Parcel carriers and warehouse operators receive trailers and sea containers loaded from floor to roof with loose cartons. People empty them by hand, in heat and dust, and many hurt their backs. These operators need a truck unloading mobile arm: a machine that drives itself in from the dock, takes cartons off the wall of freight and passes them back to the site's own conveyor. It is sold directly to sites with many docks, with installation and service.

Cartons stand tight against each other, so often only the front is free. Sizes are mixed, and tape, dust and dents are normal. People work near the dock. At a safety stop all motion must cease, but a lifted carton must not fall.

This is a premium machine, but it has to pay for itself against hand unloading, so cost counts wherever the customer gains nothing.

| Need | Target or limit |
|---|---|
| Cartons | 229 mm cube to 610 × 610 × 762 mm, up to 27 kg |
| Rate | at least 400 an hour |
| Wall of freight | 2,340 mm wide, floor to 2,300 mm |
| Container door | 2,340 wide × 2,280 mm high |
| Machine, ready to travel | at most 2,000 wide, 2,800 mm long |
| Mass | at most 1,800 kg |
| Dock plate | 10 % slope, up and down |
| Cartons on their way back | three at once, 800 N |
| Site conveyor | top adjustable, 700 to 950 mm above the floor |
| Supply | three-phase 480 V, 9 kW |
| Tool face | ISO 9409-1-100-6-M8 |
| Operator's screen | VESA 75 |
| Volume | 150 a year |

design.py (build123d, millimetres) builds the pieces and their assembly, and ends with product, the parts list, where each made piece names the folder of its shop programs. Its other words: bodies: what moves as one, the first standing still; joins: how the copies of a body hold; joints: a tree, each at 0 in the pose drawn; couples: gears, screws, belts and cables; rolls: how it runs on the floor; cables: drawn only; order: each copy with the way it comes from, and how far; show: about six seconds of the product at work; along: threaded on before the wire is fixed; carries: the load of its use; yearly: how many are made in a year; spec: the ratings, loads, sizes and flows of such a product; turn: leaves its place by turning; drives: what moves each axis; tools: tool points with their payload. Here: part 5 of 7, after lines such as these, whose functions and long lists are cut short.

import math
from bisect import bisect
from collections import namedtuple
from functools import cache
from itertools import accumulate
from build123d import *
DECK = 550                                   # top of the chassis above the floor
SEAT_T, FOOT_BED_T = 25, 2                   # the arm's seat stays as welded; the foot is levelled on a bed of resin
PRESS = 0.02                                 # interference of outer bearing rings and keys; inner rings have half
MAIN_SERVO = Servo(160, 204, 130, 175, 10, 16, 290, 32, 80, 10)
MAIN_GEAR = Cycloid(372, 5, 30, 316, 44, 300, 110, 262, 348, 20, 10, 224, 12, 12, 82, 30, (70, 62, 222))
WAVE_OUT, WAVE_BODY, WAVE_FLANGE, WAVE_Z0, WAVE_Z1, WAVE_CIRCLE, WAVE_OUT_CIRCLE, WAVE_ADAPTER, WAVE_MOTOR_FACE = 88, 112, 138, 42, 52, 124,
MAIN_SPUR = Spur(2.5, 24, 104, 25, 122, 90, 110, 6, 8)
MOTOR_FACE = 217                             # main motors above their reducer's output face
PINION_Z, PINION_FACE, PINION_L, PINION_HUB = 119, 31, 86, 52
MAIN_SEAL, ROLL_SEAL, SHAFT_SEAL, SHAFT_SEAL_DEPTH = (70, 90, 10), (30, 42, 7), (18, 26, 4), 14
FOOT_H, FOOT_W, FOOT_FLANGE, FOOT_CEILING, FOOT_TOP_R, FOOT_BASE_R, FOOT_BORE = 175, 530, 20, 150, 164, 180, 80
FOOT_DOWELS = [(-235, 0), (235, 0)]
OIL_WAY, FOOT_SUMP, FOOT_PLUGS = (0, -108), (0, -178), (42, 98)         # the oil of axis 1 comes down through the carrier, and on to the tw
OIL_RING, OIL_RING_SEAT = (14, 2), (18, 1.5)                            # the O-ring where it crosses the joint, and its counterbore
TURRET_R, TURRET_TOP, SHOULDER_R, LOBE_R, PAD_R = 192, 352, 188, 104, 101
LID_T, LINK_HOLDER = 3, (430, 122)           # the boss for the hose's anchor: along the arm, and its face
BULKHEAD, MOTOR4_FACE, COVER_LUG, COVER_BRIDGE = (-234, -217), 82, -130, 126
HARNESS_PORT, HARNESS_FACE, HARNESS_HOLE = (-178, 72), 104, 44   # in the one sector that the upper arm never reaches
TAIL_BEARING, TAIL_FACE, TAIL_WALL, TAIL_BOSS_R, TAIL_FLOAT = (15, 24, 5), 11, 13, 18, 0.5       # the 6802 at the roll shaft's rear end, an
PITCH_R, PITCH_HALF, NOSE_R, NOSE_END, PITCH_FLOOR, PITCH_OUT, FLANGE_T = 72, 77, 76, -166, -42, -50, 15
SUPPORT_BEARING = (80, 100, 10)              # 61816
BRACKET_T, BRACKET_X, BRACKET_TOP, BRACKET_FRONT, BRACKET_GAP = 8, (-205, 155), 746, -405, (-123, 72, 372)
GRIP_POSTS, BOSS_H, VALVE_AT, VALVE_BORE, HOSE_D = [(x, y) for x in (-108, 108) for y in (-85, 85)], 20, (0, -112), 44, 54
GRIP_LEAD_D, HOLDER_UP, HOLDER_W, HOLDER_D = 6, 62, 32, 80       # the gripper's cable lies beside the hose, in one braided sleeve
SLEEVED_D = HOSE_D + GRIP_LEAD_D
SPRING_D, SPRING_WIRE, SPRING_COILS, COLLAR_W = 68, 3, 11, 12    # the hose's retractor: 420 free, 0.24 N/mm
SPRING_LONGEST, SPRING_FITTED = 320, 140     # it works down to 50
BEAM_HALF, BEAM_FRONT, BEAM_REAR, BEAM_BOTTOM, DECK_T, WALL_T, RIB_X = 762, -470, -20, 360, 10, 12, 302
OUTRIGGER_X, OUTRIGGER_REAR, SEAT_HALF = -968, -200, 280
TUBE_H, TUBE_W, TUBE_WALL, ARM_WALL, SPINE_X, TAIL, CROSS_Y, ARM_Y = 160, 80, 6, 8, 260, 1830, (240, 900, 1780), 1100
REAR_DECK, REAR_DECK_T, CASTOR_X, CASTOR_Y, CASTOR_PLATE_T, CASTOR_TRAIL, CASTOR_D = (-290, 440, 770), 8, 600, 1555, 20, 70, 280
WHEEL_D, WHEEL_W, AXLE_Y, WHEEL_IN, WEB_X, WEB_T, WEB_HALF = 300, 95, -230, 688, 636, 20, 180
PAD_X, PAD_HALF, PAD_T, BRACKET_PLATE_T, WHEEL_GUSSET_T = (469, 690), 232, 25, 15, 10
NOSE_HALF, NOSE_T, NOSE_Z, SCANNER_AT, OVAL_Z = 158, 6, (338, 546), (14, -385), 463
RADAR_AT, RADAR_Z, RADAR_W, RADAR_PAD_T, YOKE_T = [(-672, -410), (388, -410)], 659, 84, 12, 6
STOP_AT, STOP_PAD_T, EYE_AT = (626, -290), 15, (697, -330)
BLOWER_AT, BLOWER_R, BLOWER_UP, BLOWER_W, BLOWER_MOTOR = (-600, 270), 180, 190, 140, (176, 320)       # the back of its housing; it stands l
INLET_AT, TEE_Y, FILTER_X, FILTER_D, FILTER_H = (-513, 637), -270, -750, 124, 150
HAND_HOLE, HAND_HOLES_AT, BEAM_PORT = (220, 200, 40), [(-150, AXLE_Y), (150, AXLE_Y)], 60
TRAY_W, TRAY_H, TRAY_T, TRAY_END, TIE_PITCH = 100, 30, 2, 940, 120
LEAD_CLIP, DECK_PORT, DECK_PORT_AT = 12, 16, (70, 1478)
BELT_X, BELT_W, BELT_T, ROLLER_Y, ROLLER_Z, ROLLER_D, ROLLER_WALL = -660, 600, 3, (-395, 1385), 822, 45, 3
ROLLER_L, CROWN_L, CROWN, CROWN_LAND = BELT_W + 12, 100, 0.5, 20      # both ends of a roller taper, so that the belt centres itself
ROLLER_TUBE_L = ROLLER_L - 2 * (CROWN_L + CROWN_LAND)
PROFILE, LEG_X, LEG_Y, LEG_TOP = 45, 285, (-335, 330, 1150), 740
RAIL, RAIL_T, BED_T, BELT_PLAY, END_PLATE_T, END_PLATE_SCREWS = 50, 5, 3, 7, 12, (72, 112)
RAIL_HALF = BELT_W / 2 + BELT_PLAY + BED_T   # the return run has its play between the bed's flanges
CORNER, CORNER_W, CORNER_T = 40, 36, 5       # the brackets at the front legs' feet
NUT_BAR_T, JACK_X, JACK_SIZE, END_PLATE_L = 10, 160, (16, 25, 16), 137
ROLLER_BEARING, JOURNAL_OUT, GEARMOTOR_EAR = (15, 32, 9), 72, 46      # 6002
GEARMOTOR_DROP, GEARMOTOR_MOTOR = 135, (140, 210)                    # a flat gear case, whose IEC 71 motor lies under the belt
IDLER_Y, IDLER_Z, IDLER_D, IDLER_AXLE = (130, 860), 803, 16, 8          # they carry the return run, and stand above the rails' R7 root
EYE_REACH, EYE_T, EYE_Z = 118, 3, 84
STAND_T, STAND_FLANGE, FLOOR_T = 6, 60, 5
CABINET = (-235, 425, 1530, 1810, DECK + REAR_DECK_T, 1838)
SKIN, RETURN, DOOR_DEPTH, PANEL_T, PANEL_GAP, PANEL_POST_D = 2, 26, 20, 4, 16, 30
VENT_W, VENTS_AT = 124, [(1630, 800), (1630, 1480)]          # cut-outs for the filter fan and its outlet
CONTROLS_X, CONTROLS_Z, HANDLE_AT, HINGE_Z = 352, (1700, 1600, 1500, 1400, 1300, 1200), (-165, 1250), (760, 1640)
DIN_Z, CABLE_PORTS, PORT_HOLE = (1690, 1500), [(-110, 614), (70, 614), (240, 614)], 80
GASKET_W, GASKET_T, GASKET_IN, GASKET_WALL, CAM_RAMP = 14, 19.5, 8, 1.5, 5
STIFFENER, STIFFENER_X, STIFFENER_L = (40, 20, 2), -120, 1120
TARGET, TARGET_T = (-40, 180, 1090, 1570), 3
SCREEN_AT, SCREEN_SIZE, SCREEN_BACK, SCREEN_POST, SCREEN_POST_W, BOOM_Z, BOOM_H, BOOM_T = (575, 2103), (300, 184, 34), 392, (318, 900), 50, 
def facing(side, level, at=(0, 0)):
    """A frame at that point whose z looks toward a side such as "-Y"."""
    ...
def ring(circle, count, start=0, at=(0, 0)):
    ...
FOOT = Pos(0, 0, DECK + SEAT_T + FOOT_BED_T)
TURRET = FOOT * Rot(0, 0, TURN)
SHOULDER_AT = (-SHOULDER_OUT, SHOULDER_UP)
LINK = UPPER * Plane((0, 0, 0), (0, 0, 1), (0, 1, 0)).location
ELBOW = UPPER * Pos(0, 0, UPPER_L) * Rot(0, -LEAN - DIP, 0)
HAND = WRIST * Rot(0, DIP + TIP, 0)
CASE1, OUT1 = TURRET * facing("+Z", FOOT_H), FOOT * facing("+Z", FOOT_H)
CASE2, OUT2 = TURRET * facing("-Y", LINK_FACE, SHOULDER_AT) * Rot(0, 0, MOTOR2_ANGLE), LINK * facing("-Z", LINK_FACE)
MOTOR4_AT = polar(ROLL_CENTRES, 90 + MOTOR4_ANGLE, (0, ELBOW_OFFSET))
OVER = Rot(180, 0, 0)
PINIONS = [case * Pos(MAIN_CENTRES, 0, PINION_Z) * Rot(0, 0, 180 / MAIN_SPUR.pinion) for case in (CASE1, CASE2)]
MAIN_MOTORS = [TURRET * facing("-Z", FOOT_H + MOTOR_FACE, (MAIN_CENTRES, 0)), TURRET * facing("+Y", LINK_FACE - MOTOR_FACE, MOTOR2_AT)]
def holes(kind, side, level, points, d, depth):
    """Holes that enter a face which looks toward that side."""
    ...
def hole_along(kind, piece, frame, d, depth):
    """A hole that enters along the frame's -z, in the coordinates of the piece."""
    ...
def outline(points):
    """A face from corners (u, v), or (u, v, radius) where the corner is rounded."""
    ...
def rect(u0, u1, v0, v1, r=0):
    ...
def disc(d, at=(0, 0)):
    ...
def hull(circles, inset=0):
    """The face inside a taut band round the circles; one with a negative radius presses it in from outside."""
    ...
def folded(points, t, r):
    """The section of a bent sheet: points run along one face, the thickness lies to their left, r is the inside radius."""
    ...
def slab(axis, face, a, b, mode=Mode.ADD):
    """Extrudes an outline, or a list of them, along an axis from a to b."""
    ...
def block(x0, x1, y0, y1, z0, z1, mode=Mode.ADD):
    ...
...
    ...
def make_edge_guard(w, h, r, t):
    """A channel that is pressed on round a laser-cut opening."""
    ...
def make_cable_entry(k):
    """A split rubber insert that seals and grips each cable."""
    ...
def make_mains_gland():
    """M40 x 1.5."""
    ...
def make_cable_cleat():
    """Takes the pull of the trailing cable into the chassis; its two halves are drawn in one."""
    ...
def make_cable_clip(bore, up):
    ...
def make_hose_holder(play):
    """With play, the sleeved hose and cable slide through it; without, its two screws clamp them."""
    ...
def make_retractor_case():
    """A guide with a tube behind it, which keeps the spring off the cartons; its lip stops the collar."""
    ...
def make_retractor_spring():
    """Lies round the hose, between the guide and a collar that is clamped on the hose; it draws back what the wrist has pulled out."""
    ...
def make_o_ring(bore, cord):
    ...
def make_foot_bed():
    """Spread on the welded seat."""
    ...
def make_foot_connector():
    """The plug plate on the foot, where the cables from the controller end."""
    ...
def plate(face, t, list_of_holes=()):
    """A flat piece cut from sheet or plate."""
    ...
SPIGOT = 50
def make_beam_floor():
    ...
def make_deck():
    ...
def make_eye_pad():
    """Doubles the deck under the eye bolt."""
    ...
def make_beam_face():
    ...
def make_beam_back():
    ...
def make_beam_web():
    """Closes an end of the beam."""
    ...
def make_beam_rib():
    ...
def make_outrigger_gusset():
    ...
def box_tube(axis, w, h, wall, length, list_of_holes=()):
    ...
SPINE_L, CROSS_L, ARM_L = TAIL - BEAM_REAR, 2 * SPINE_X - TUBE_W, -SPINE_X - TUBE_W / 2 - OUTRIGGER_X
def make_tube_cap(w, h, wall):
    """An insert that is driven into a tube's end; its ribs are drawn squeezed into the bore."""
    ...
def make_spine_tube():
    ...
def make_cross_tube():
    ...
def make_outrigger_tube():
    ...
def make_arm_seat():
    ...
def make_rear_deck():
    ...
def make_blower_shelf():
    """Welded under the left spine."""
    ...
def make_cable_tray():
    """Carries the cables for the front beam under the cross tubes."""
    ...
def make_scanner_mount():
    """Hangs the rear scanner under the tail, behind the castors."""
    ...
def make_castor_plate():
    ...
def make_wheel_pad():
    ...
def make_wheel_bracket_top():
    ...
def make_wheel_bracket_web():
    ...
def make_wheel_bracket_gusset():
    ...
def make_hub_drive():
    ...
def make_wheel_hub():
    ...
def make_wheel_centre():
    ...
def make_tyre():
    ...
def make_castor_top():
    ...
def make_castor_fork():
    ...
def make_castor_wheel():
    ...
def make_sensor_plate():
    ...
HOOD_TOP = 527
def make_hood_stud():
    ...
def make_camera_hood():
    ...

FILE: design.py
def make_front_camera():
    with BuildPart() as p:
        with BuildSketch():
            Ellipse(65, 44)
        extrude(amount=84)
        fillet(p.edges().group_by(Axis.Z)[-1], 5)
        slab("Z", [disc(22, (x, 4)) for x in (-34, 34)] + [disc(12, (x, -16)) for x in (-12, 12)], 81, 84, Mode.SUBTRACT)
        drill(OVAL_SCREW.taps(OVAL))
    return p.part


SCANNER_PLAN = [(-76, -72, 46), (76, -72, 46), (90, 72, 12), (-76, 72, 12)]


@cache
def make_scanner_base():
    with BuildPart() as p:
        slab("Z", rect(-70, 80, -55, 70, 8), -26, 0)
        slab("Z", outline(SCANNER_PLAN), -72, -26)
        slab("Y", [disc(6, (x, -60)) for x in range(-28, 12, 12)], -72, -73)                                                              # status lamps
        drill(SCANNER_SCREW.taps(SCANNERS[0]))
    return p.part


@cache
def make_scanner_body():
    with BuildPart() as p:
        slab("Z", outline(SCANNER_PLAN), -136, -72)
        block(38, 74, -80, -60, -108, -72, Mode.SUBTRACT)                                                                                # display
    return p.part


@cache
def make_scanner_window():
    with BuildPart() as p:
        turned("Z", [(0, -136), (50, -136), (47, -184), (56, -186), (56, -196, 4), (0, -200)], (-8, -8))
    return p.part


RADAR_PAD_HOLES = RADAR_PAD_SCREW.clear(RADAR_PADS[0]) + YOKE_SCREW.clear(RADAR_PADS[0])
YOKE_HOLES = YOKE_SCREW.taps(YOKES[0], YOKE_T) + [h for s in RADAR_SCREWS for h in s.clear(YOKES[0])]


@cache
def make_radar_pad():
    return plate(rect(-86, 86, -54, 64, 6), RADAR_PAD_T, RADAR_PAD_HOLES)


YOKE_W, YOKE_H, YOKE_R = 30, RADAR_Z - DECK - RADAR_PAD_T + 16, 20


@cache
def make_radar_yoke():
    half, top = RADAR_W / 2, YOKE_H
    with BuildPart() as p:
        slab("Y", folded([(half, top), (half, YOKE_T), (-half, YOKE_T), (-half, top)], YOKE_T, YOKE_R), -YOKE_W / 2, YOKE_W / 2)
        drill(YOKE_HOLES)
    return p.part


@cache
def make_radar():
    half = RADAR_W / 2
    with BuildPart() as p:
        slab("Y", rect(-half, half, -half, half, 12), -12, 18)
        lofted("Y", [(-12, rect(4 - half, half - 4, 4 - half, half - 4, 10)), (-24, rect(10 - half, half - 10, 10 - half, half - 10, 8))])
        lofted("Y", [(-24, rect(13 - half, half - 13, 13 - half, half - 13, 6)), (-21, rect(16 - half, half - 16, 16 - half, half - 16, 4))], Mode.SUBTRACT)
        slab("Y", disc(5, (0, 15)), -21, -22.5)                                                                                           # lamp
        drill([h for s in RADAR_SCREWS for h in s.taps(RADARS[0])])
    return p.part


def make_radar_hood():
    half, top, front, back, t = 77, 150, -22, 54, 3
    with BuildPart() as p:
        slab("Y", folded([(-half, 0), (-half, top), (half, top), (half, 0)], t, 4), front, back - 8)
        slab("X", folded([(front, top), (back, top), (back, 24)], t, 4), 8 - half, half - 8)
    return p.part


STOP_PAD_HOLES = STOP_SCREW.taps(STOP_PAD, STOP_PAD_T)


def make_stop_pad():
    return plate(rect(-46, 46, -64, 64, 6), STOP_PAD_T, STOP_PAD_HOLES)


def make_stop_box():
    with BuildPart() as p:
        slab("Z", rect(-40, 40, -40, 40, 5), 0, 48)
        slab("Z", rect(-12, 12, -56, 56, 5), 0, 4)
        drill(STOP_SCREW.clear(STOP_BOX))
    return p.part


def make_stop_lid():
    with BuildPart() as p:
        slab("Z", rect(-40, 40, -40, 40, 5), 48, 72)
        turned("Z", sleeve(52, 60, 72, 112))
        block(-40, -8, -40, 40, 92, 112, Mode.SUBTRACT)                                                                                  # the shroud is open to one side
    return p.part


def make_stop_button():
    with BuildPart() as p:
        turned("Z", [(0, 72), (13, 72), (13, 96), (20, 96), (20, 108, 5), (0, 110)])
    return p.part


def make_eye_bolt():
    """DIN 580 M12."""
    with BuildPart() as p:
        turned("Z", [(0, -20), (6, -20), (6, 0), (15, 0), (15, 4), (9, 12), (0, 12)])
        add(Solid.make_torus(21, 6, Plane((0, 0, 32), z_dir=(0, 1, 0))))
    return p.part


TEE_Z, FILTER = INLET_AT[1] - DECK, Pos(FILTER_X, TEE_Y, DECK)
SILENCER_D, SILENCER_X, SILENCER_Z, BLOWER_PORT = 100, 62, 58, (-190, 112)            # the inlet's spigot: along the axis, and its root
# The cuffs of the hose from the gripper to the filter, and of the short one from the relief valve to the blower
CUFFS = [VALVE * Pos(0, 0, 62), FILTER * facing("+Y", FILTER_D / 2 + 14, (0, TEE_Z)), INLET * facing("+Y", 62, (0, TEE_Z)), BLOWER * Pos(SILENCER_X, BLOWER_PORT[0], BLOWER_PORT[1] + 2)]


def make_blower():
    """Draws through the silencer in front of its housing, and blows out of the one under its motor."""
    (d, length), axis, front = BLOWER_MOTOR, (0, BLOWER_UP), BLOWER_PORT[0] - 40
    with BuildPart() as p:
        turned("Y", [(0, 14 - BLOWER_W), (90, 14 - BLOWER_W), (104, 6 - BLOWER_W), (BLOWER_R - 6, 6 - BLOWER_W, 26), (BLOWER_R - 6, -76), (BLOWER_R, -76), (BLOWER_R, -64), (BLOWER_R - 6, -64), (BLOWER_R - 6, 0, 26),
                     (d / 2 - 8, 0), (d / 2 - 8, length - 80), (d / 2, length - 80), (d / 2, length, 16), (0, length)], axis)
        slab("Y", [Pos(*axis) * Rot(0, 0, a) * rect(60, BLOWER_R - 20, -2.5, 2.5) for a in range(-30, 211, 15)], -BLOWER_W, 20 - BLOWER_W)      # ribs on its cover
        slab("Y", [Pos(*axis) * Rot(0, 0, a) * rect(d / 2 - 10, d / 2, -2, 2) for a in range(0, 181, 15)], 10, length - 90)                     # motor fins
        slab("Z", rect(-50, 50, 110, 210, 8), BLOWER_UP, BLOWER_UP + d / 2 + 45)                                                          # terminal box
        slab("Z", rect(-150, 150, -15, 175, 8), 0, 8)
        block(-30, 30, -15, 170, 8, BLOWER_UP - 60)
        slab("Y", disc(SILENCER_D, (SILENCER_X, SILENCER_Z + 4)), front, -BLOWER_W / 2)
        slab("Y", disc(SILENCER_D, (-SILENCER_X, SILENCER_Z - 2)), -BLOWER_W / 2, 210)
        slab("Z", disc(SPIGOT, (SILENCER_X, BLOWER_PORT[0])), SILENCER_Z, BLOWER_PORT[1] + 28)
        slab("Z", disc(VALVE_BORE, (SILENCER_X, BLOWER_PORT[0])), SILENCER_Z, BLOWER_PORT[1] + 28, Mode.SUBTRACT)
        slab("Y", disc(VALVE_BORE, (-SILENCER_X, SILENCER_Z - 2)), 0, 210, Mode.SUBTRACT)
        drill(BLOWER_SCREW.clear(BLOWER))
    return p.part


def make_inlet_stand():
    with BuildPart() as p:
        slab("Z", rect(-90, 90, -76, 76, 10), 0, 6)
        cone("Z", (0, 0), 72, 6, 40, 42)
        slab("Y", rect(-40, 40, 42, TEE_Z) & disc(104, (0, TEE_Z)), -24, 24)
        slab("Y", disc(68, (0, TEE_Z)), -40, 40, Mode.SUBTRACT)
        block(-60, 60, -40, 40, TEE_Z - 32, TEE_Z, Mode.SUBTRACT)
        drill(INLET_SCREW.clear(INLET))
    return p.part


def make_relief_valve():
    """A tee with the valve's cap in front, and a ribbed sleeve to the filter."""
    reach = FILTER_X + FILTER_D / 2 + 6 - INLET_AT[0]
    ribs = [point for x in range(-96, -150, -8) for point in ((27, x), (31, x - 2), (31, x - 4), (27, x - 6))]
    with BuildPart() as p:
        turned("Y", [(0, 88), (SPIGOT / 2, 88), (SPIGOT / 2, 60), (34, 60), (34, -92), (40, -92), (40, -114), (37, -117), (0, -117)], (0, TEE_Z))
        turned("X", [(0, 0), (27, 0), (27, -62), (32, -62), (32, -76), (27, -76), *ribs, (27, reach), (0, reach)], (0, TEE_Z))
        slab("Y", disc(VALVE_BORE, (0, TEE_Z)), -80, 88, Mode.SUBTRACT)
        slab("X", disc(VALVE_BORE - 2, (0, TEE_Z)), reach, 0, Mode.SUBTRACT)
    return p.part


def make_filter():
    """Three clips hold its lid; the cartridge is left off."""
    r, h = FILTER_D / 2, FILTER_H
    with BuildPart() as p:
        turned("Z", [(0, 0), (r, 0, 8), (r, h - 20), (r + 4, h - 20), (r + 4, h - 8), (r - 4, h - 8), (r - 12, h), (0, h)])
        slab("Z", [Rot(0, 0, a) * rect(r - 1, r + 8, -7, 7) for a in (60, 180, 300)], h - 48, h - 6)
        slab("X", disc(54, (0, TEE_Z)), 0, r + 6)
        slab("Y", disc(SPIGOT, (0, TEE_Z)), 0, r + 40)
        slab("Y", disc(20, (0, TEE_Z + 12)), 0, -r - 4)
        slab("Z", disc(FILTER_D - 8), 6, h - 14, Mode.SUBTRACT)
        slab("X", disc(VALVE_BORE - 2, (0, TEE_Z)), 0, r + 6, Mode.SUBTRACT)
        slab("Y", disc(VALVE_BORE, (0, TEE_Z)), 0, r + 40, Mode.SUBTRACT)
    return p.part


def make_filter_gauge():
    front = -FILTER_D / 2 - 4
    with BuildPart() as p:
        turned("Y", [(0, front), (22, front), (22, front - 18), (19, front - 18), (19, front - 16), (0, front - 16)], (0, TEE_Z + 12))
    return p.part


# ---------------------------------------------------------------- conveyor
def slot_profile():
    """The corners of the 45 x 45 profile, with an 8 mm slot in each side."""
    h = PROFILE / 2
    side = [(-h + 2, -h), (-4, -h), (-4, 5 - h), (-10, 5 - h), (-10, 8 - h), (-4.5, 13.5 - h), (4.5, 13.5 - h), (10, 8 - h), (10, 5 - h), (4, 5 - h), (4, -h), (h - 2, -h)]
    return [p for u, v in ((1, 0), (0, 1), (-1, 0), (0, -1)) for p in [(u * x - v * y, v * x + u * y) for x, y in side]]


def profile_bar(length, list_of_holes):
    with BuildPart() as p:
        slab("Z", outline(slot_profile()), 0, length)
        drill(list_of_holes)
    return p.part


LEG_L, SHORT_LEG_L, CROSSBAR_L = LEG_TOP - DECK, LEG_TOP - DECK - PROFILE, 2 * LEG_X + PROFILE


@cache
def make_leg():
    return profile_bar(LEG_L, LEG_HOLES)


@cache
def make_short_leg():
    return profile_bar(SHORT_LEG_L, SHORT_LEG_HOLES)


@cache
def make_sill():
    return profile_bar(SILL_L, SILL_HOLES)


@cache
def make_crossbar():
    return profile_bar(CROSSBAR_L, CROSSBAR_HOLES)

@cache
def make_corner_bracket():
    with BuildPart() as p:
        slab("X", outline([(0, 0), (0, CORNER), (-CORNER_T, CORNER), (-CORNER, CORNER_T), (-CORNER, 0)]), -CORNER_W / 2, CORNER_W / 2)
        block(4 - CORNER_W / 2, CORNER_W / 2 - 4, -CORNER, -CORNER_T, CORNER_T, CORNER, Mode.SUBTRACT)
        drill(CORNER_SCREW.clear(CORNERS[0]) + SILL_END_SCREWS[0].clear(CORNERS[0], depth=CORNER_T)[:1])
    return p.part


def side_rail(k):
    """The angle's rolled root radius, R7, is left off."""
    with BuildPart() as p:
        slab("Y", outline([(0, 0), (RAIL, 0), (RAIL, RAIL_T), (RAIL_T, RAIL_T), (RAIL_T, RAIL), (0, RAIL)]), -RAIL_L / 2, RAIL_L / 2)
        drill(RAIL_HOLES[k])
    return p.part


def make_left_rail():
    return side_rail(0)


def make_right_rail():
    return side_rail(1)


def make_slider_bed():
    half, top = RAIL_HALF - BED_T, ROLLER_D / 2 - 0.1 - BED_T
    with BuildPart() as p:
        slab("Y", folded([(-half, -13), (-half, top), (half, top), (half, -13)], BED_T, 4), -RAIL_L / 2, RAIL_L / 2)
        drill(BED_HOLES)
    return p.part


def end_plate_blank():
    """Its slots take up the belt."""
    slots = [hull([(x - 8, 0, 4.3), (x + 8, 0, 4.3)]) for x in END_PLATE_SCREWS]
    return plate(outline([(-24, -24, 20), (END_PLATE_L, -24, 4), (END_PLATE_L, 24, 4), (-24, 24, 20)]) - disc(26) - slots, END_PLATE_T)


@cache
def make_end_plate():
    with BuildPart() as p:
        add(end_plate_blank())
        drill(END_PLATE_HOLES)
    return p.part


@cache
def make_nut_bar():
    """Takes both screws of an end plate, so that they are slackened without a spanner inside the belt."""
    return plate(rect(END_PLATE_SCREWS[0] - 14, END_PLATE_SCREWS[1] + 14, -11, 11, 3), NUT_BAR_T, NUT_BAR_HOLES)


@cache
def make_jack_block():
    """Its screw pushes a front end plate out, to tension and track the belt."""
    length, w, h = JACK_SIZE
    with BuildPart() as p:
        block(0, length, -w / 2, w / 2, 0, h)
        drill(JACK_HOLES)
    return p.part


JOURNAL_SEAT = RAIL_HALF + RAIL_T - ROLLER_TUBE_L / 2
JOURNAL_KEY = (5, JOURNAL_SEAT + 24, JOURNAL_SEAT + 54, 3)           # width, from, to, depth


def journal_profile(driven):
    """The journal is also the roller's tapered end."""
    barrel = CROWN_LAND + CROWN_L
    plug, r, end = ROLLER_D / 2 - ROLLER_WALL - 0.1, (ROLLER_BEARING[0] + PRESS / 2) / 2, JOURNAL_SEAT + ROLLER_BEARING[2]
    tip = [(r, end), (7, end + 0.5), (7, JOURNAL_SEAT + JOURNAL_OUT - 0.5), (6.5, JOURNAL_SEAT + JOURNAL_OUT), (0, JOURNAL_SEAT + JOURNAL_OUT)] if driven else [(r, end - 0.5), (r - 0.5, end), (0, end)]
    return [(0, -20), (plug - 1, -20), (plug, -19), (plug, 0), (ROLLER_D / 2, 0), (ROLLER_D / 2, CROWN_LAND), (ROLLER_D / 2 - CROWN, barrel), (9.7, barrel), (9.7, JOURNAL_SEAT), (r, JOURNAL_SEAT)] + tip


def key_outline(tight=0):
    w, a, b, deep = JOURNAL_KEY
    return hull([(0, end, (w + tight) / 2) for end in (a, b)])


@cache
def make_roller_tube():
    return make_ring(ROLLER_D - 2 * ROLLER_WALL, ROLLER_D, -ROLLER_TUBE_L / 2, ROLLER_TUBE_L / 2)


@cache
def make_journal():
    with BuildPart() as p:
        turned("Z", journal_profile(False))
    return p.part


def make_drive_journal():
    with BuildPart() as p:
        turned("Z", journal_profile(True))
        slab("X", key_outline(), 7 - JOURNAL_KEY[3], 8, Mode.SUBTRACT)
        drill(SHAFT_END_SCREW.taps(JOURNALS[3]))
    return p.part


def make_roller_key():
    with BuildPart() as p:
        slab("X", key_outline(tight=PRESS), 7 - JOURNAL_KEY[3], 9)
    return p.part


def make_belt():
    with BuildPart() as p:
        idlers = [(y - BED.position.Y, IDLER_Z - ROLLER_Z, -IDLER_D / 2 - BELT_T) for y in IDLER_Y]
        wheels = [(-ROLLER_SPAN / 2, 0, ROLLER_D / 2), *idlers, (ROLLER_SPAN / 2, 0, ROLLER_D / 2)]
        slab("X", hull(wheels, -BELT_T) - hull(wheels), -BELT_W / 2, BELT_W / 2)
    return p.part


@cache
def make_idler_axle():
    with BuildPart() as p:
        slab("X", disc(IDLER_AXLE), -RAIL_HALF, RAIL_HALF)
        slab("X", disc(IDLER_AXLE + 3), -RAIL_HALF, -ROLLER_L / 2 - 0.2)
        slab("X", disc(IDLER_AXLE + 3), ROLLER_L / 2 + 0.2, RAIL_HALF)
        drill(IDLER_TAPS)
    return p.part


@cache
def make_idler_tube():
    """Its bearings are drawn in one with it."""
    with BuildPart() as p:
        turned("X", sleeve(IDLER_AXLE + 0.1, IDLER_D, -ROLLER_L / 2, ROLLER_L / 2))
    return p.part


def make_gearmotor():
    (d, length), axis = GEARMOTOR_MOTOR, (0, GEARMOTOR_DROP)
    with BuildPart() as p:
        slab("Z", hull([(0, 0, 34), (*axis, d / 2 + 2)]), 0, 62)
        slab("Z", rect(30, GEARMOTOR_EAR + 10, -10, 10, 3), 0, 6)
        turned("Z", [(0, 0), (d / 2, 0), (d / 2, -8), (d / 2 - 8, -8), (d / 2 - 8, 60 - length), (d / 2, 60 - length), (d / 2, -length, 12), (0, -length)], axis)
        slab("Z", [Pos(*axis) * Rot(0, 0, a) * rect(d / 2 - 10, d / 2, -1.5, 1.5) for a in range(135, 406, 15)], -14, 66 - length)             # fins
        slab("Y", rect(-36, 36, -115, -35, 6), GEARMOTOR_DROP, GEARMOTOR_DROP + d / 2 + 34)                                               # terminal box
        slab("Z", disc(28.1), 0, 62, Mode.SUBTRACT)
        drill(GEARMOTOR_SCREW.clear(GEARMOTOR))
    return p.part


def make_gearmotor_shaft():
    with BuildPart() as p:
        turned("Z", sleeve(14, 28, 0.5, 61.5))
        block(0, 9.3, -2.52, 2.52, 0, 62, Mode.SUBTRACT)
    return p.part


EYE_BRACKET_HOLES = EYE_BRACKET_SCREW.clear(EYE_BRACKET, depth=EYE_T) + EYE_PLATE_SCREW.clear(EYE_BRACKET, EYE_T)
EYE_PLATE_HOLES = EYE_PLATE_SCREW.clear(EYE_PLATE, depth=EYE_T) + PHOTO_EYE_SCREW.clear(EYE_PLATE)


def make_eye_bracket():
    with BuildPart() as p:
        slab("X", folded([(16, 0), (EYE_T - EYE_REACH, 0), (EYE_T - EYE_REACH, 38)], EYE_T, 4), -42, 42)
        drill(EYE_BRACKET_HOLES)
    return p.part


def make_eye_plate():
    """Shields the photo eye, which looks up from behind it."""
    return plate(outline([(-49, -8, 6), (49, -8, 6), (49, 28, 10), (25, 102, 10), (-25, 102, 10), (-49, 28, 10)]), EYE_T, EYE_PLATE_HOLES)


def make_photo_eye():
    with BuildPart() as p:
        slab("Z", rect(-20, 20, -11, 11, 3), 0, 18)
        slab("X", disc(10, (0, 9)), 20, 40)
        drill(PHOTO_EYE_SCREW.taps(PHOTO_EYE))
    return p.part


# ---------------------------------------------------------------- cabinets and screen
STAND_WINDOW, STAND_WINDOW_Z = (CONTROL_W - 140, STAND_H - 96, 30), STAND_H / 2 - 12


@cache
def make_stand():
    w, h, r = STAND_WINDOW
    with BuildPart() as p:
        slab("X", folded([(STAND_FLANGE, STAND_T), (STAND_T, STAND_T), (STAND_T, STAND_H - STAND_T), (STAND_FLANGE, STAND_H - STAND_T)], STAND_T, 8), -CONTROL_W / 2, CONTROL_W / 2)
        slab("Y", Pos(0, STAND_WINDOW_Z) * rect(-w / 2, w / 2, -h / 2, h / 2, r), 0, STAND_T, Mode.SUBTRACT)
        drill(STAND_FOOT_SCREW.clear(STANDS[0]) + STAND_TOP_SCREW.clear(STANDS[0]))
    return p.part


@cache
def make_stand_side():
    """Ties the two stands into a box, against braking and dock plates."""
    a, b = STAND_FLANGE, CONTROL_L - 130
    return plate(rect(a, b, 14, STAND_H - 14) - rect(a + 70, b - 70, 69, STAND_H - 69, 40), STAND_T)


CONTROLLER_TAPS = STAND_TOP_SCREW.taps(CONTROL, every=True) + TARGET_SCREW.taps(CONTROL) + POST_PLATE_SCREW.taps(CONTROL)


def make_controller_case():
    half, wall = CONTROL_W / 2, 14
    with BuildPart() as p:
        slab("Z", rect(-half, half, 0, CONTROL_L, 6), 0, CONTROL_H)
        block(wall - half, half - wall, wall, CONTROL_L - wall, 22, CONTROL_H - 18, Mode.SUBTRACT)
        seam = rect(-half - 5, half + 5, -5, CONTROL_L + 5) - rect(3 - half, half - 3, 3, CONTROL_L - 3, 4)
        for z, h in [(40, 4), (440, 4)] + [(z, 7) for z in range(CONTROL_H - 110, CONTROL_H - 20, 16)]:                                  # seams, and the hood's louvres
            slab("Z", seam, z, z + h, Mode.SUBTRACT)
        slab("Z", [rect(s * (half - 70) - 2, s * (half - 70) + 2, -1, 3) for s in (-1, 1)], 44, CONTROL_H - 110, Mode.SUBTRACT)           # the corner posts' seams
        for side in (-1, 1):                                                                                                              # the side panels' latches
            slab("X", [rect(50, 74, z - 22, z + 22, 6) for z in (520, 780)], side * half, side * (half + 8))
        slab("X", [disc(d, (130, 170)) - disc(d - 14, (130, 170)) for d in (150, 116, 82)] + [disc(48, (130, 170))], -half, -half - 5)    # fan guard
        slab("X", disc(44, (130, 170)), -half - 5, wall - half, Mode.SUBTRACT)
        block(-150, 150, 220, 420, -30, 0)                                                                                               # socket panel
        drill(CONTROLLER_TAPS)
    return p.part


@cache
def make_servo_amplifier():
    with BuildPart() as p:
        block(-36, 36, 0, 230, 0, 380)
        slab("Z", [rect(x, x + 4, 230, 290) for x in range(-34, 34, 16)], 0, 380)
    return p.part


def make_control_computer():
    with BuildPart() as p:
        slab("Z", rect(-220, 220, 0, 330, 6), 0, 130)
    return p.part


def make_target():
    """The board on which the cameras are calibrated; its pattern is printed."""
    return plate(rect(*TARGET, 6), TARGET_T, TARGET_SCREW.clear(TARGET_PLATE))


def make_screen_post_foot():
    return plate(rect(-40, 40, -68, 68, 8) - disc(20), 8, POST_PLATE_SCREW.clear(POST_FOOT))


SCREEN_POST_L = BOOM_Z + BOOM_H / 2 + 6 - SCREEN_POST_AT.position.Z


def make_screen_post():
    return box_tube("Z", SCREEN_POST_W, SCREEN_POST_W, 3, SCREEN_POST_L)


BOOM_HOLES = SCREEN_SCREW.clear(BOOM)


def make_screen_boom():
    x, y = SCREEN_AT[0] - BOOM.position.X, SCREEN_BACK - BOOM.position.Y
    with BuildPart() as p:
        slab("Z", folded([(-25, -BOOM_T), (38, -BOOM_T), (x - 72, y), (x + 50, y)], BOOM_T, 12), -BOOM_H / 2, BOOM_H / 2)
        drill(BOOM_HOLES)
    return p.part


def make_screen_housing():
    w, h, d = SCREEN_SIZE
    with BuildPart() as p:
        slab("Z", rect(-w / 2, w / 2, -h / 2, h / 2, 5), 0, d)
        slab("Z", rect(8 - w / 2, w / 2 - 8, 8 - h / 2, h / 2 - 16, 2), d - 3, d, Mode.SUBTRACT)
        slab("Y", [rect(x, x + 7, 8, d - 8) for x in range(-40, 40, 12)], h / 2 - 3, h / 2, Mode.SUBTRACT)                                # vents
        drill(SCREEN_SCREW.taps(SCREEN))
    return p.part


def make_screen_glass():
    w, h, d = SCREEN_SIZE
    with BuildPart() as p:
        slab("Z", rect(9 - w / 2, w / 2 - 9, 9 - h / 2, h / 2 - 17, 2), d - 3, d - 0.5)
    return p.part


def hole_at(frame, piece, d):
    return hole_along("clear", piece, frame, d, SKIN)


def make_cabinet_shell():
    half, deep = CASE_W / 2 - SKIN, CASE_D - SKIN
    with BuildPart() as p:
        slab("Z", folded([(half - RETURN, deep), (half, deep), (half, SKIN), (-half, SKIN), (-half, deep), (RETURN - half, deep)], SKIN, 2.5), FLOOR_T, CASE_H - SKIN)
        slab("X", [Pos(y - CABINET[2], z - CABINET[4]) * rect(-VENT_W / 2, VENT_W / 2, -VENT_W / 2, VENT_W / 2, 2) for y, z in VENTS_AT], half, half + SKIN, Mode.SUBTRACT)
        drill([hole_at(port, CASE, PORT_HOLE) for port in PORTS] + [hole_at(MAINS_PORT, CASE, 40.5), hole_at(ISOLATOR, CASE, 22.5)])
    return p.part


def make_vent(depth):
    """A louvred filter that snaps into a square cut-out, with or without its fan."""
    square = lambda w, r: rect(-w / 2, w / 2, -w / 2, w / 2, r)
    with BuildPart() as p:
        slab("Z", square(VENT_W + 24, 6), 0, 6)
        slab("Z", square(VENT_W - 0.4, 2), -depth, 0)
        slab("Z", [rect(-20, 20, s * VENT_W / 2 - 0.7, s * VENT_W / 2 + 0.7) for s in (-1, 1)], -SKIN - 3, -SKIN)
        slab("Z", disc(112), -depth, 0, Mode.SUBTRACT)
        slab("Z", [rect(-54, 54, y, y + 6) for y in range(-53, 53, 10)], 0, 6, Mode.SUBTRACT)
    return p.part


@cache
def make_earth_boss():
    with BuildPart() as p:
        slab("Z", disc(30), 0, 10)
        slab("Z", outline(ring(15, 6)), 10, 18)
    return p.part


def make_cabinet_floor():
    return plate(rect(-CASE_W / 2, CASE_W / 2, 0, CASE_D, 4.5), FLOOR_T, CASE_SCREW_DOWN.clear(CASE))


def make_cabinet_roof():
    return plate(rect(-CASE_W / 2, CASE_W / 2, 0, CASE_D, 4.5), SKIN)


def make_cabinet_door():
    half, high, deep = CASE_W / 2 - SKIN, CASE_H / 2 - 4 - SKIN, DOOR_DEPTH - SKIN
    with BuildPart() as p:
        slab("Z", folded([(-half, 0), (-half, deep), (half, deep), (half, 0)], SKIN, 2.5), 4 - high, high - 4)
        slab("X", folded([(0, high), (deep, high), (deep, -high), (0, -high)], SKIN, 2.5), 4 - half, half - 4)
        drill([hole_at(frame, DOOR, 22.5) for frame in CONTROLS + [HANDLE, BLANK]])
    return p.part


@cache
def make_legend_plate():
    return plate(rect(-26, 26, -11, 11, 2), 1.5)


def make_door_sill():
    """Carries the shell's returns round the top and the bottom of the opening, for the gasket."""
    half = CASE_W / 2 - SKIN - RETURN
    return plate(rect(-half, half, -RETURN / 2, RETURN / 2), SKIN)


def make_door_stiffener():
    """Carries the latch's pull to the door's free corners."""
    return box_tube("Z", *STIFFENER, STIFFENER_L)


def make_door_gasket():
    """A hollow section, drawn as the shut door squeezes it, from 22 to 19.5: 150 N in all, 85 N at the latch"""
    edge = lambda inset: rect(inset - CASE_W / 2, CASE_W / 2 - inset, inset + 3 - CASE_H / 2, CASE_H / 2 - inset - 3, GASKET_IN + GASKET_W + 4 - inset)
    with BuildPart() as p:
        slab("Y", edge(GASKET_IN) - edge(GASKET_IN + GASKET_W), DOOR_DEPTH - SKIN - GASKET_T, DOOR_DEPTH - SKIN)
        slab("Y", edge(GASKET_IN + GASKET_WALL) - edge(GASKET_IN + GASKET_W - GASKET_WALL), DOOR_DEPTH - SKIN - GASKET_T + GASKET_WALL, DOOR_DEPTH - SKIN - 3, Mode.SUBTRACT)
    return p.part


def make_blanking_plug():
    with BuildPart() as p:
        turned("Z", [(0, -SKIN - 3), (11, -SKIN - 3), (11.75, -SKIN), (11.2, -SKIN), (11.2, 0), (14, 0), (13, 2.5), (0, 2.5)])
    return p.part


PANEL_POST_PROFILE = [(0, 0), (PANEL_POST_D / 2, 0), (PANEL_POST_D / 2, PANEL_GAP - 0.5), (PANEL_POST_D / 2 - 0.5, PANEL_GAP), (0, PANEL_GAP)]
PANEL_POST_HOLES = holes("tap through", "+Z", PANEL_GAP, [(0, 0)], 8, PANEL_GAP)


@cache
def make_panel_post():
    with BuildPart() as p:
        turned("Z", PANEL_POST_PROFILE)
        drill(PANEL_POST_HOLES)
    return p.part


def make_mounting_panel():
    return plate(rect(42 - CASE_W / 2, CASE_W / 2 - 42, -PANEL_Z[1], -PANEL_Z[0], 6), PANEL_T, PANEL_HOLES)


@cache
def make_top_hat_rail():
    """EN 60715, 35 x 7.5."""
    with BuildPart() as p:
        half = [(13.5, 0), (13.5, 6.5), (17.5, 6.5), (17.5, 7.5), (12.5, 7.5), (12.5, 1)]
        slab("X", outline(half + [(-y, z) for y, z in half[::-1]]), -270, 270)
        drill(DIN_SCREW.clear(DIN_RAILS[0]))
    return p.part


@cache
def make_rail_unit(name):
    """Its clip hooks behind both lips of the rail."""
    w, h, d, places = ON_RAILS[name]
    with BuildPart() as p:
        half = [(17.5, 7.5), (17.5, 6.5), (16.7, 6.5), (17.8, 3), (h / 2, 3), (h / 2, 0.7 * d), (0.28 * h, 0.7 * d), (0.28 * h, d)]
        slab("X", outline(half + [(-y, z) for y, z in half[::-1]]), -w / 2, w / 2)
    return p.part


def rail_units(name):
    return [DIN_RAILS[rail] * Pos(x, 0, 0) * make_rail_unit(name) for rail, x in ON_RAILS[name][3]]


@cache
def make_panel_unit(name):
    w, h, d, places = ON_PANEL[name]
    with BuildPart() as p:
        slab("Z", rect(-w / 2, w / 2, -h / 2, h / 2, 4), 0, d)
        slab("Z", rect(-w / 2 + 6, w / 2 - 6, -h / 2 - 18, h / 2 + 18, 4), 0, 3)
        slab("Y", [rect(x, x + 5, 8, 0.35 * d) for x in range(10 - w // 2, w // 2 - 10, 14)], -h / 2, h / 2, Mode.SUBTRACT)               # heat sink
        drill(UNIT_SCREWS[name].clear(PANEL_UNITS[name][0]))
    return p.part


def panel_units(name):
    return [frame * make_panel_unit(name) for frame in PANEL_UNITS[name]]


@cache
def make_control(kind):
    """An operator for a 22 mm hole."""
    collar = {"selector": 30, "button": 30, "guarded": 46, "stop": 60, "isolator": 66, "handle": 36}[kind]
    with BuildPart() as p:
        turned("Z", [(0, -16), (11, -16), (11, 0), (collar / 2, 0), (collar / 2, 3 if kind == "stop" else 12), (11, 3 if kind == "stop" else 12), (11, 16), (0, 16)])
        if kind == "stop":
            turned("Z", [(0, 16), (11, 16), (20, 24), (20, 38, 5), (0, 40)])
        elif kind == "handle":
            slab("Z", hull([(0, 0, 17), (0, 150, 14)]), 0, 12)
            slab("Z", hull([(0, 0, 13), (0, 140, 9)]), 12, 26)
            slab("Z", disc(18), 26, 29)                                                                                                   # its key cylinder
            slab("Z", rect(-1, 1, -5, 5), 23, 29, Mode.SUBTRACT)
        elif kind in ("selector", "isolator"):
            slab("Z", rect(-4, 4, -0.45 * collar, 0.45 * collar, 3), 12, 26)
    return p.part


@cache
def make_contact_block(w, h, d):
    with BuildPart() as p:
        slab("Z", rect(-w / 2, w / 2, -h / 2, h / 2, 3), -SKIN - d, -SKIN)
        slab("Z", disc(22), -18, 0, Mode.SUBTRACT)
    return p.part


def make_latch_cam():
    """Reaches behind the cabinet's return flange, against which the gasket draws it."""
    behind, reach = -DOOR_DEPTH - 1 - SKIN, CABINET[0] + 6 - HANDLE_AT[0]
    with BuildPart() as p:
        slab("Z", disc(32), behind - CAM_RAMP, -SKIN - 0.3)
        arm = [(reach + 14, 0, 14), (0, 0, 16)]
        slab("Z", hull(arm), behind - CAM_RAMP - 3, behind - CAM_RAMP)
        lofted("Z", [(behind - CAM_RAMP, hull(arm)), (behind, hull(arm, 11))])                                                            # the ramp that draws the door in, higher than the gasket's squeeze
        slab("Z", disc(22), -16, 0, Mode.SUBTRACT)
    return p.part


@cache
def make_hinge_pin():
    with BuildPart() as p:
        turned("Z", [(0, -40), (6, -40), (6, 0), (3.5, 0), (3.5, 28), (0, 28)])
        block(-7, -3, -18, -4.5, -40, 0)
    return p.part


@cache
def make_hinge_socket():
    with BuildPart() as p:
        turned("Z", [(3.55, 0), (6, 0), (6, 40), (0, 40), (0, 30), (3.55, 30)])
        slab("Z", outline([(-7, 6.5), (-4, 3.5), (-3, 3.5), (-3, 17), (-7, 17)]), 0, 40)
    return p.part


# ---------------------------------------------------------------- assembly
CASES, OUTS = [CASE1, CASE2], [OUT1, OUT2]
ROLL_BEARING = ELBOW * facing("+X", BULKHEAD[0], MOTOR4_AT)
PITCH_BEARING = HAND * facing("+Y", PITCH_HALF - SUPPORT_BEARING[2])
TAIL_SEAT = ELBOW * facing("+X", TAIL_FACE - TAIL_BEARING[2], MOTOR4_AT)
RETRACTOR = WRIST_HOLDER * facing("+X", HOLDER_W / 2, (0, HOLDER_UP))
LID_PORT, HOUSING_PORT = LIDS[1] * Pos(0, 0, LID_T) * Rot(0, 0, 90), ELBOW * facing("+Y", HARNESS_FACE, HARNESS_PORT)
BEAM_GROMMET, DECK_GROMMET = facing("+Y", BEAM_REAR, (0, OVAL_Z)), Pos(*DECK_PORT_AT, DECK + REAR_DECK_T)
CONDUIT_CLIPS = [BRACKET_BACK * Pos(*at, BRACKET_T) for at in CLIPS_AT] + [ANCHOR] + BUNDLE_CLIPS
ALL_LEAD_CLIPS, LEAD_UP = [clip for clips in LEAD_CLIPS.values() for clip in clips], LEAD_CLIP / 2 + 3

if __name__ == "__main__":
    inner_6002, outer_6002, crossed_roller = make_ring(15, 20.4, 0, 9), make_ring(21, 32, 0, 9), make_ring(WAVE_OUT + 0.06, 104, 5, 14)
    assembly = Compound(children=[
        BEAM_FLOOR * make_beam_floor(),  # Beam floor-1
        *[frame * make_beam_web() for frame in BEAM_ENDS],  # Beam web
        *[frame * make_beam_rib() for frame in BEAM_RIBS],  # Beam rib
        BEAM_FACE * make_beam_face(),  # Beam face-1
        BEAM_BACK * make_beam_back(),  # Beam back-1
        DECK_PLATE * make_deck(),  # Deck-1
        *[facing("-Y", y) * make_outrigger_gusset() for y in (BEAM_FRONT + DECK_T + 6, OUTRIGGER_REAR - 6)],  # Outrigger gusset
        SEAT * make_arm_seat(),  # Arm seat-1
        *[side * WHEEL_PAD * make_wheel_pad() for side in SIDES],  # Wheel pad
        *[frame * make_spine_tube() for frame in SPINES],  # Spine tube
        *[Pos(-CROSS_L / 2, y, DECK - TUBE_H / 2) * make_cross_tube() for y in CROSS_Y],  # Cross tube
        ARM_TUBE * make_outrigger_tube(),  # Outrigger tube-1
        *[frame * make_tube_cap(TUBE_W, TUBE_H, TUBE_WALL) for frame in TUBE_CAPS[:2]],  # Tube cap
        TUBE_CAPS[2] * make_tube_cap(TUBE_W, TUBE_H, ARM_WALL),  # Outrigger cap-1
        REAR_PLATE * make_rear_deck(),  # Rear deck-1
        CASTOR_PLATE * make_castor_plate(),  # Castor plate-1
        STOP_PAD * make_stop_pad(),  # Stop pad-1
        SHELF * make_blower_shelf(),  # Blower shelf-1
        Pos(0, 0, DECK - TUBE_H - TRAY_H) * make_cable_tray(),  # Cable tray-1

        *[BEAM_FLOOR * Pos(*at, 0) * make_edge_guard(*HAND_HOLE, DECK_T) for at in HAND_HOLES_AT],  # Floor edge guard
        BEAM_GROMMET * make_grommet(CONDUIT_D - 1, BEAM_PORT, WALL_T),  # Beam grommet-1
        DECK_GROMMET * make_grommet(6, DECK_PORT, REAR_DECK_T),  # Deck grommet-1
        *[frame * make_cable_clip(LEAD_CLIP, LEAD_UP) for frame in ALL_LEAD_CLIPS],  # Lead clip
        *[side * BRACKET_PLATE * make_wheel_bracket_top() for side in SIDES],  # Wheel bracket top
        *[side * WEB * make_wheel_bracket_web() for side in SIDES],  # Wheel bracket web
        *[side * facing("-Y", y) * make_wheel_bracket_gusset() for side in SIDES for y in (-WEB_HALF, WEB_HALF + WHEEL_GUSSET_T)],  # Wheel bracket gusset
        *[hub * make_hub_drive() for hub in HUBS],  # Hub drive
        *[hub * make_wheel_hub() for hub in HUBS],  # Wheel hub
        *[hub * make_wheel_centre() for hub in HUBS],  # Wheel centre
        *[hub * make_tyre() for hub in HUBS],  # Tyre
        *[frame * make_castor_top() for frame in CASTORS],  # Castor top
        *[frame * make_castor_fork() for frame in CASTORS],  # Castor fork
        *[frame * make_castor_wheel() for frame in CASTOR_WHEELS],  # Castor wheel
        CLEAT * make_cable_cleat(),  # Cable cleat-1
        NOSE * Pos(0, -NOSE_T - 24, HOOD_TOP + 3) * make_hood_stud(),  # Hood stud-1
        NOSE * make_sensor_plate(),  # Sensor plate-1
        NOSE * Pos(0, -NOSE_T, 0) * make_camera_hood(),  # Camera hood-1
        OVAL * make_front_camera(),  # Front camera-1
        REAR_MOUNT * make_scanner_mount(),  # Scanner mount-1
        *[frame * make_scanner_base() for frame in SCANNERS],  # Scanner base
        *[frame * make_scanner_body() for frame in SCANNERS],  # Scanner body
        *[frame * make_scanner_window() for frame in SCANNERS],  # Scanner window
        *[frame * make_radar_pad() for frame in RADAR_PADS],  # Radar pad
        *[frame * make_radar_yoke() for frame in YOKES],  # Radar yoke
        *[frame * make_radar() for frame in RADARS],  # Radar
        YOKES[1] * make_radar_hood(),  # Radar hood-1
        STOP_BOX * make_stop_box(),  # Stop box-1
        STOP_BOX * make_stop_lid(),  # Stop lid-1
        STOP_BOX * make_stop_button(),  # Stop button-1
        Pos(*EYE_AT, DECK - 2 * DECK_T) * make_eye_pad(),  # Eye pad-1
        Pos(*EYE_AT, DECK) * make_eye_bolt(),  # Eye bolt-1
        BLOWER * make_blower(),  # Blower-1
        INLET * make_inlet_stand(),  # Inlet stand-1
        INLET * make_relief_valve(),  # Relief valve-1
        FILTER * make_filter(),  # Filter-1
        FILTER * make_filter_gauge(),  # Filter gauge-1

        *[frame * make_leg() for frame in LEGS],  # Leg
        *[frame * make_corner_bracket() for frame in CORNERS],  # Corner bracket
        *[frame * make_short_leg() for frame in SHORT_LEGS],  # Short leg
        *[frame * make_sill() for frame in SILLS],  # Sill
        *[frame * make_crossbar() for frame in CROSSBARS],  # Crossbar
        RAILS[0] * make_left_rail(),  # Left rail-1
        RAILS[1] * make_right_rail(),  # Right rail-1
        BED * make_slider_bed(),  # Slider bed-1
        *[seat * Pos(0, 0, -screws.grip) * OVER * make_lock_nut() for screws in BED_SCREWS for seat in screws.seats],  # Bed nut
        *[frame * make_nut_bar() for frame in NUT_BARS],  # Nut bar
        *[frame * make_jack_block() for frame in JACKS],  # Jack block
        *[frame * facing("-X", 0, (0, JACK_SIZE[2] / 2)) * make_nut(8, 13, 4) for frame in JACKS],  # Tension nut
        *[frame * make_end_plate() for frame in END_PLATES],  # End plate
        *[frame * inner_6002 for frame in END_PLATES],  # Roller bearing inner
        *[frame * outer_6002 for frame in END_PLATES],  # Roller bearing outer
        *[frame * facing("+X", 0) * make_roller_tube() for frame in ROLLERS],  # Roller tube
        *[frame * make_journal() for frame in JOURNALS[:3]],  # Journal
        JOURNALS[3] * make_drive_journal(),  # Drive journal-1
        JOURNALS[3] * make_roller_key(),  # Roller key-1
        GEARMOTOR * make_gearmotor(),  # Gearmotor-1
        GEARMOTOR * make_gearmotor_shaft(),  # Gearmotor shaft-1
        GEARMOTOR * Pos(0, 0, 61.5) * make_ring(5.5, 24, 0, 2),  # Shaft end washer-1
        BED * make_belt(),  # Belt-1
        *[frame * make_idler_axle() for frame in IDLERS],  # Idler axle
        *[frame * make_idler_tube() for frame in IDLERS],  # Idler tube
        END_PLATES[3] * make_ring(15.1, 20, ROLLER_BEARING[2], END_PLATE_T + 0.5),  # Shaft spacer-1
        EYE_BRACKET * make_eye_bracket(),  # Eye bracket-1
        EYE_PLATE * make_eye_plate(),  # Eye plate-1
        PHOTO_EYE * make_photo_eye(),  # Photo eye-1
        *[seat * Pos(0, 0, -screws.grip - 5.2) * make_nut(6, 10, 5.2) for screws in (EYE_BRACKET_SCREW, EYE_PLATE_SCREW) for seat in screws.seats],  # Eye bracket nut

        *[frame * make_stand() for frame in STANDS],  # Stand
        *[frame * facing("+Y", 0, (0, STAND_WINDOW_Z)) * make_edge_guard(*STAND_WINDOW, STAND_T) for frame in STANDS],  # Stand edge guard
        *[frame * make_stand_side() for frame in STAND_SIDES],  # Stand side
        CONTROL * make_controller_case(),  # Controller case-1
        *[CONTROL * Pos(x, CONTROL_L - 304, 300) * make_servo_amplifier() for x in range(-225, 226, 90)],  # Servo amplifier
        CONTROL * Pos(0, 30, 22) * make_control_computer(),  # Control computer-1
        TARGET_PLATE * make_target(),  # Target-1
        POST_FOOT * make_screen_post_foot(),  # Screen post foot-1
        SCREEN_POST_AT * make_screen_post(),  # Screen post-1
        SCREEN_POST_AT * Pos(0, 0, SCREEN_POST_L) * make_tube_cap(SCREEN_POST_W, SCREEN_POST_W, 3),  # Post cap-1
        BOOM * make_screen_boom(),  # Screen boom-1
        SCREEN * make_screen_housing(),  # Screen housing-1
        SCREEN * make_screen_glass(),  # Screen glass-1
        CASE * make_cabinet_floor(),  # Cabinet floor-1
        CASE * make_cabinet_shell(),  # Cabinet shell-1
        CASE_TOP * make_cabinet_roof(),  # Cabinet roof-1
        *[frame * make_door_sill() for frame in DOOR_SILLS],  # Door sill
        *[facing("+Y", CABINET[2] + SKIN, at) * make_panel_post() for at in PANEL_POINTS],  # Panel post
        PANEL * make_mounting_panel(),  # Mounting panel-1
        *[frame * make_top_hat_rail() for frame in DIN_RAILS],  # Top-hat rail
        *rail_units("Breaker"),  # Breaker
        *rail_units("Residual current breaker"),  # Residual current breaker
        *rail_units("Circuit protector"),  # Circuit protector
        *rail_units("Field module"),  # Field module
        *rail_units("Contactor"),  # Contactor
        *rail_units("Fuse block"),  # Fuse block
        *rail_units("Terminal block"),  # Terminal block
        *rail_units("Logic supply"),  # Logic supply
        *rail_units("Safety controller"),  # Safety controller
        *rail_units("Network switch"),  # Network switch
        *panel_units("Inverter"),  # Inverter
        *panel_units("Brake chopper"),  # Brake chopper
        *panel_units("Wheel controller"),  # Wheel controller
        *panel_units("Traction supply"),  # Traction supply
        *panel_units("Vision computer"),  # Vision computer
        PORTS[0] * make_cable_entry(0),  # Left cable entry-1
        PORTS[1] * make_cable_entry(1),  # Middle cable entry-1
        PORTS[2] * make_cable_entry(2),  # Right cable entry-1
        MAINS_PORT * make_mains_gland(),  # Mains gland-1
        MAINS_PORT * Pos(0, 0, -SKIN - 5) * make_nut(40, 46, 5),  # Gland nut-1
        VENTS[0] * make_vent(48),  # Filter fan-1
        VENTS[1] * make_vent(20),  # Outlet filter-1
        *[frame * make_earth_boss() for frame in EARTHS],  # Earth boss
        ISOLATOR * make_control("isolator"),  # Isolator knob-1
        ISOLATOR * make_contact_block(60, 70, 70),  # Isolator-1
        *[frame * make_hinge_pin() for frame in HINGES],  # Hinge pin
        *[frame * make_hinge_socket() for frame in HINGES],  # Hinge socket
        DOOR * make_cabinet_door(),  # Cabinet door-1
        DOOR_STIFFENER * make_door_stiffener(),  # Door stiffener-1
        *[frame * make_tube_cap(*STIFFENER) for frame in STIFFENER_ENDS],  # Stiffener cap
        DOOR * make_door_gasket(),  # Door gasket-1
        BLANK * make_blanking_plug(),  # Blanking plug-1
        *[facing("+Y", DOOR_FACE, (CONTROLS_X, z + 42)) * make_legend_plate() for z in LEGENDS_Z],  # Legend plate
        *[frame * make_control("selector") for frame in CONTROLS[:2]],  # Selector
        CONTROLS[2] * make_control("button"),  # Push button-1
        *[frame * make_control("guarded") for frame in CONTROLS[3::2]],  # Start button
        CONTROLS[4] * make_control("stop"),  # Rear stop button-1
        *[frame * make_contact_block(30, 40, 44) for frame in CONTROLS],  # Contact block
        HANDLE * make_control("handle"),  # Door handle-1
        HANDLE * make_latch_cam(),  # Latch cam-1

        FOOT * Pos(*FOOT_DOWELS[0], -FOOT_DOWEL_IN) * make_dowel(12, FOOT_DOWEL_L),  # Foot dowel-1
        FOOT * Pos(*FOOT_DOWELS[1], -FOOT_DOWEL_IN) * make_sword_pin(),  # Sword pin-1
        *ARM_DOWEL.placed(),  # Arm dowel
        *FOREARM_DOWEL.placed(),  # Forearm dowel
        *WAVE_DOWEL.placed(),  # Wrist dowel
        *MAST_DOWEL.placed(),  # Mast dowel
        *[frame * make_ring(*MAST_SLEEVE) for frame in MAST_SLEEVES],  # Mast sleeve
        *[frame * make_oil_plug() for frame in PLUG_PORTS],  # Oil plug
        *[frame * make_oil_plug(True) for frame in BREATHER_PORTS],  # Breather
        *[frame * make_grease_nipple() for frame in NIPPLES],  # Grease nipple
        FOOT * Pos(0, 0, -FOOT_BED_T) * make_foot_bed(),  # Foot bed-1
        FOOT * make_foot(),  # Foot-1
        FOOT * Pos(*OIL_WAY, FOOT_H - OIL_RING_SEAT[1] + OIL_RING[1] / 2) * make_o_ring(*OIL_RING),  # Oil way seal-1
        FOOT * make_foot_connector(),  # Foot connector-1
        TURRET * make_turret(),  # Turret-1
        *[frame * make_cycloid_case(MAIN_GEAR, CASE_SCREW, True) for frame in CASES],  # Main reducer case
        *[frame * make_cycloid_output(MAIN_GEAR) for frame in OUTS],  # Main reducer carrier
        *cycloid_discs(MAIN_GEAR, OUTS),  # Main reducer disc
        *crankshafts(MAIN_GEAR, OUTS),  # Main reducer crankshaft
        *main_bearings(MAIN_GEAR, CASES),  # Main reducer bearing
        *[frame * make_hollow_input(MAIN_GEAR, MAIN_SPUR, WHEEL_SCREW) for frame in CASES],  # Main reducer input
        *[frame * make_centre_gear() for frame in CENTRE_GEARS],  # Centre gear
        *[frame * make_main_pinion() for frame in PINIONS],  # Main pinion
        *[frame * make_servo_case(MAIN_SERVO) for frame in MAIN_MOTORS],  # Main motor case
        *[frame * OVER * Pos(0, 0, PINION_Z - MOTOR_FACE) * make_servo_rotor(MAIN_SERVO) for frame in PINIONS],  # Main motor rotor
        *[frame * servo_inside(MAIN_SERVO, "stator") for frame in MAIN_MOTORS],  # Main motor stator
        *[frame * servo_inside(MAIN_SERVO, "brake") for frame in MAIN_MOTORS],  # Main motor brake
        *[frame * servo_inside(MAIN_SERVO, "resolver") for frame in MAIN_MOTORS],  # Main motor resolver
        *servo_bearings(MAIN_SERVO, MAIN_MOTORS),  # Main motor bearing
        *[TURRET * frame * make_ring(*MAIN_SEAL[:2], 0, MAIN_SEAL[2]) for frame in (facing("+Z", TURRET_TOP - 16), facing("+Y", PAD_FACE, SHOULDER_AT))],  # Main seal
        LINK * make_upper_arm(),  # Upper arm-1
        LIDS[0] * make_shoulder_lid(),  # Shoulder lid-1
        LIDS[1] * make_elbow_lid(),  # Elbow lid-1
        LID_PORT * make_elbow_grommet(),  # Elbow grommet-1
        HOUSING_PORT * make_harness_bush(),  # Harness bush-1
        *[frame * make_hose_holder(0) for frame in HOSE_ANCHORS],  # Hose anchor
        HOLDER * make_hose_holder(4),  # Hose holder-1
        WRIST_HOLDER * make_retractor_case(),  # Retractor case-1
        RETRACTOR * make_retractor_spring(),  # Retractor spring-1
        RETRACTOR * make_ring(SLEEVED_D, SPRING_D + 6, SPRING_FITTED, SPRING_FITTED + COLLAR_W),  # Retractor collar-1
        ELBOW * make_elbow_housing(),  # Elbow housing-1
        ELBOW * make_motor_cover(),  # Motor cover-1
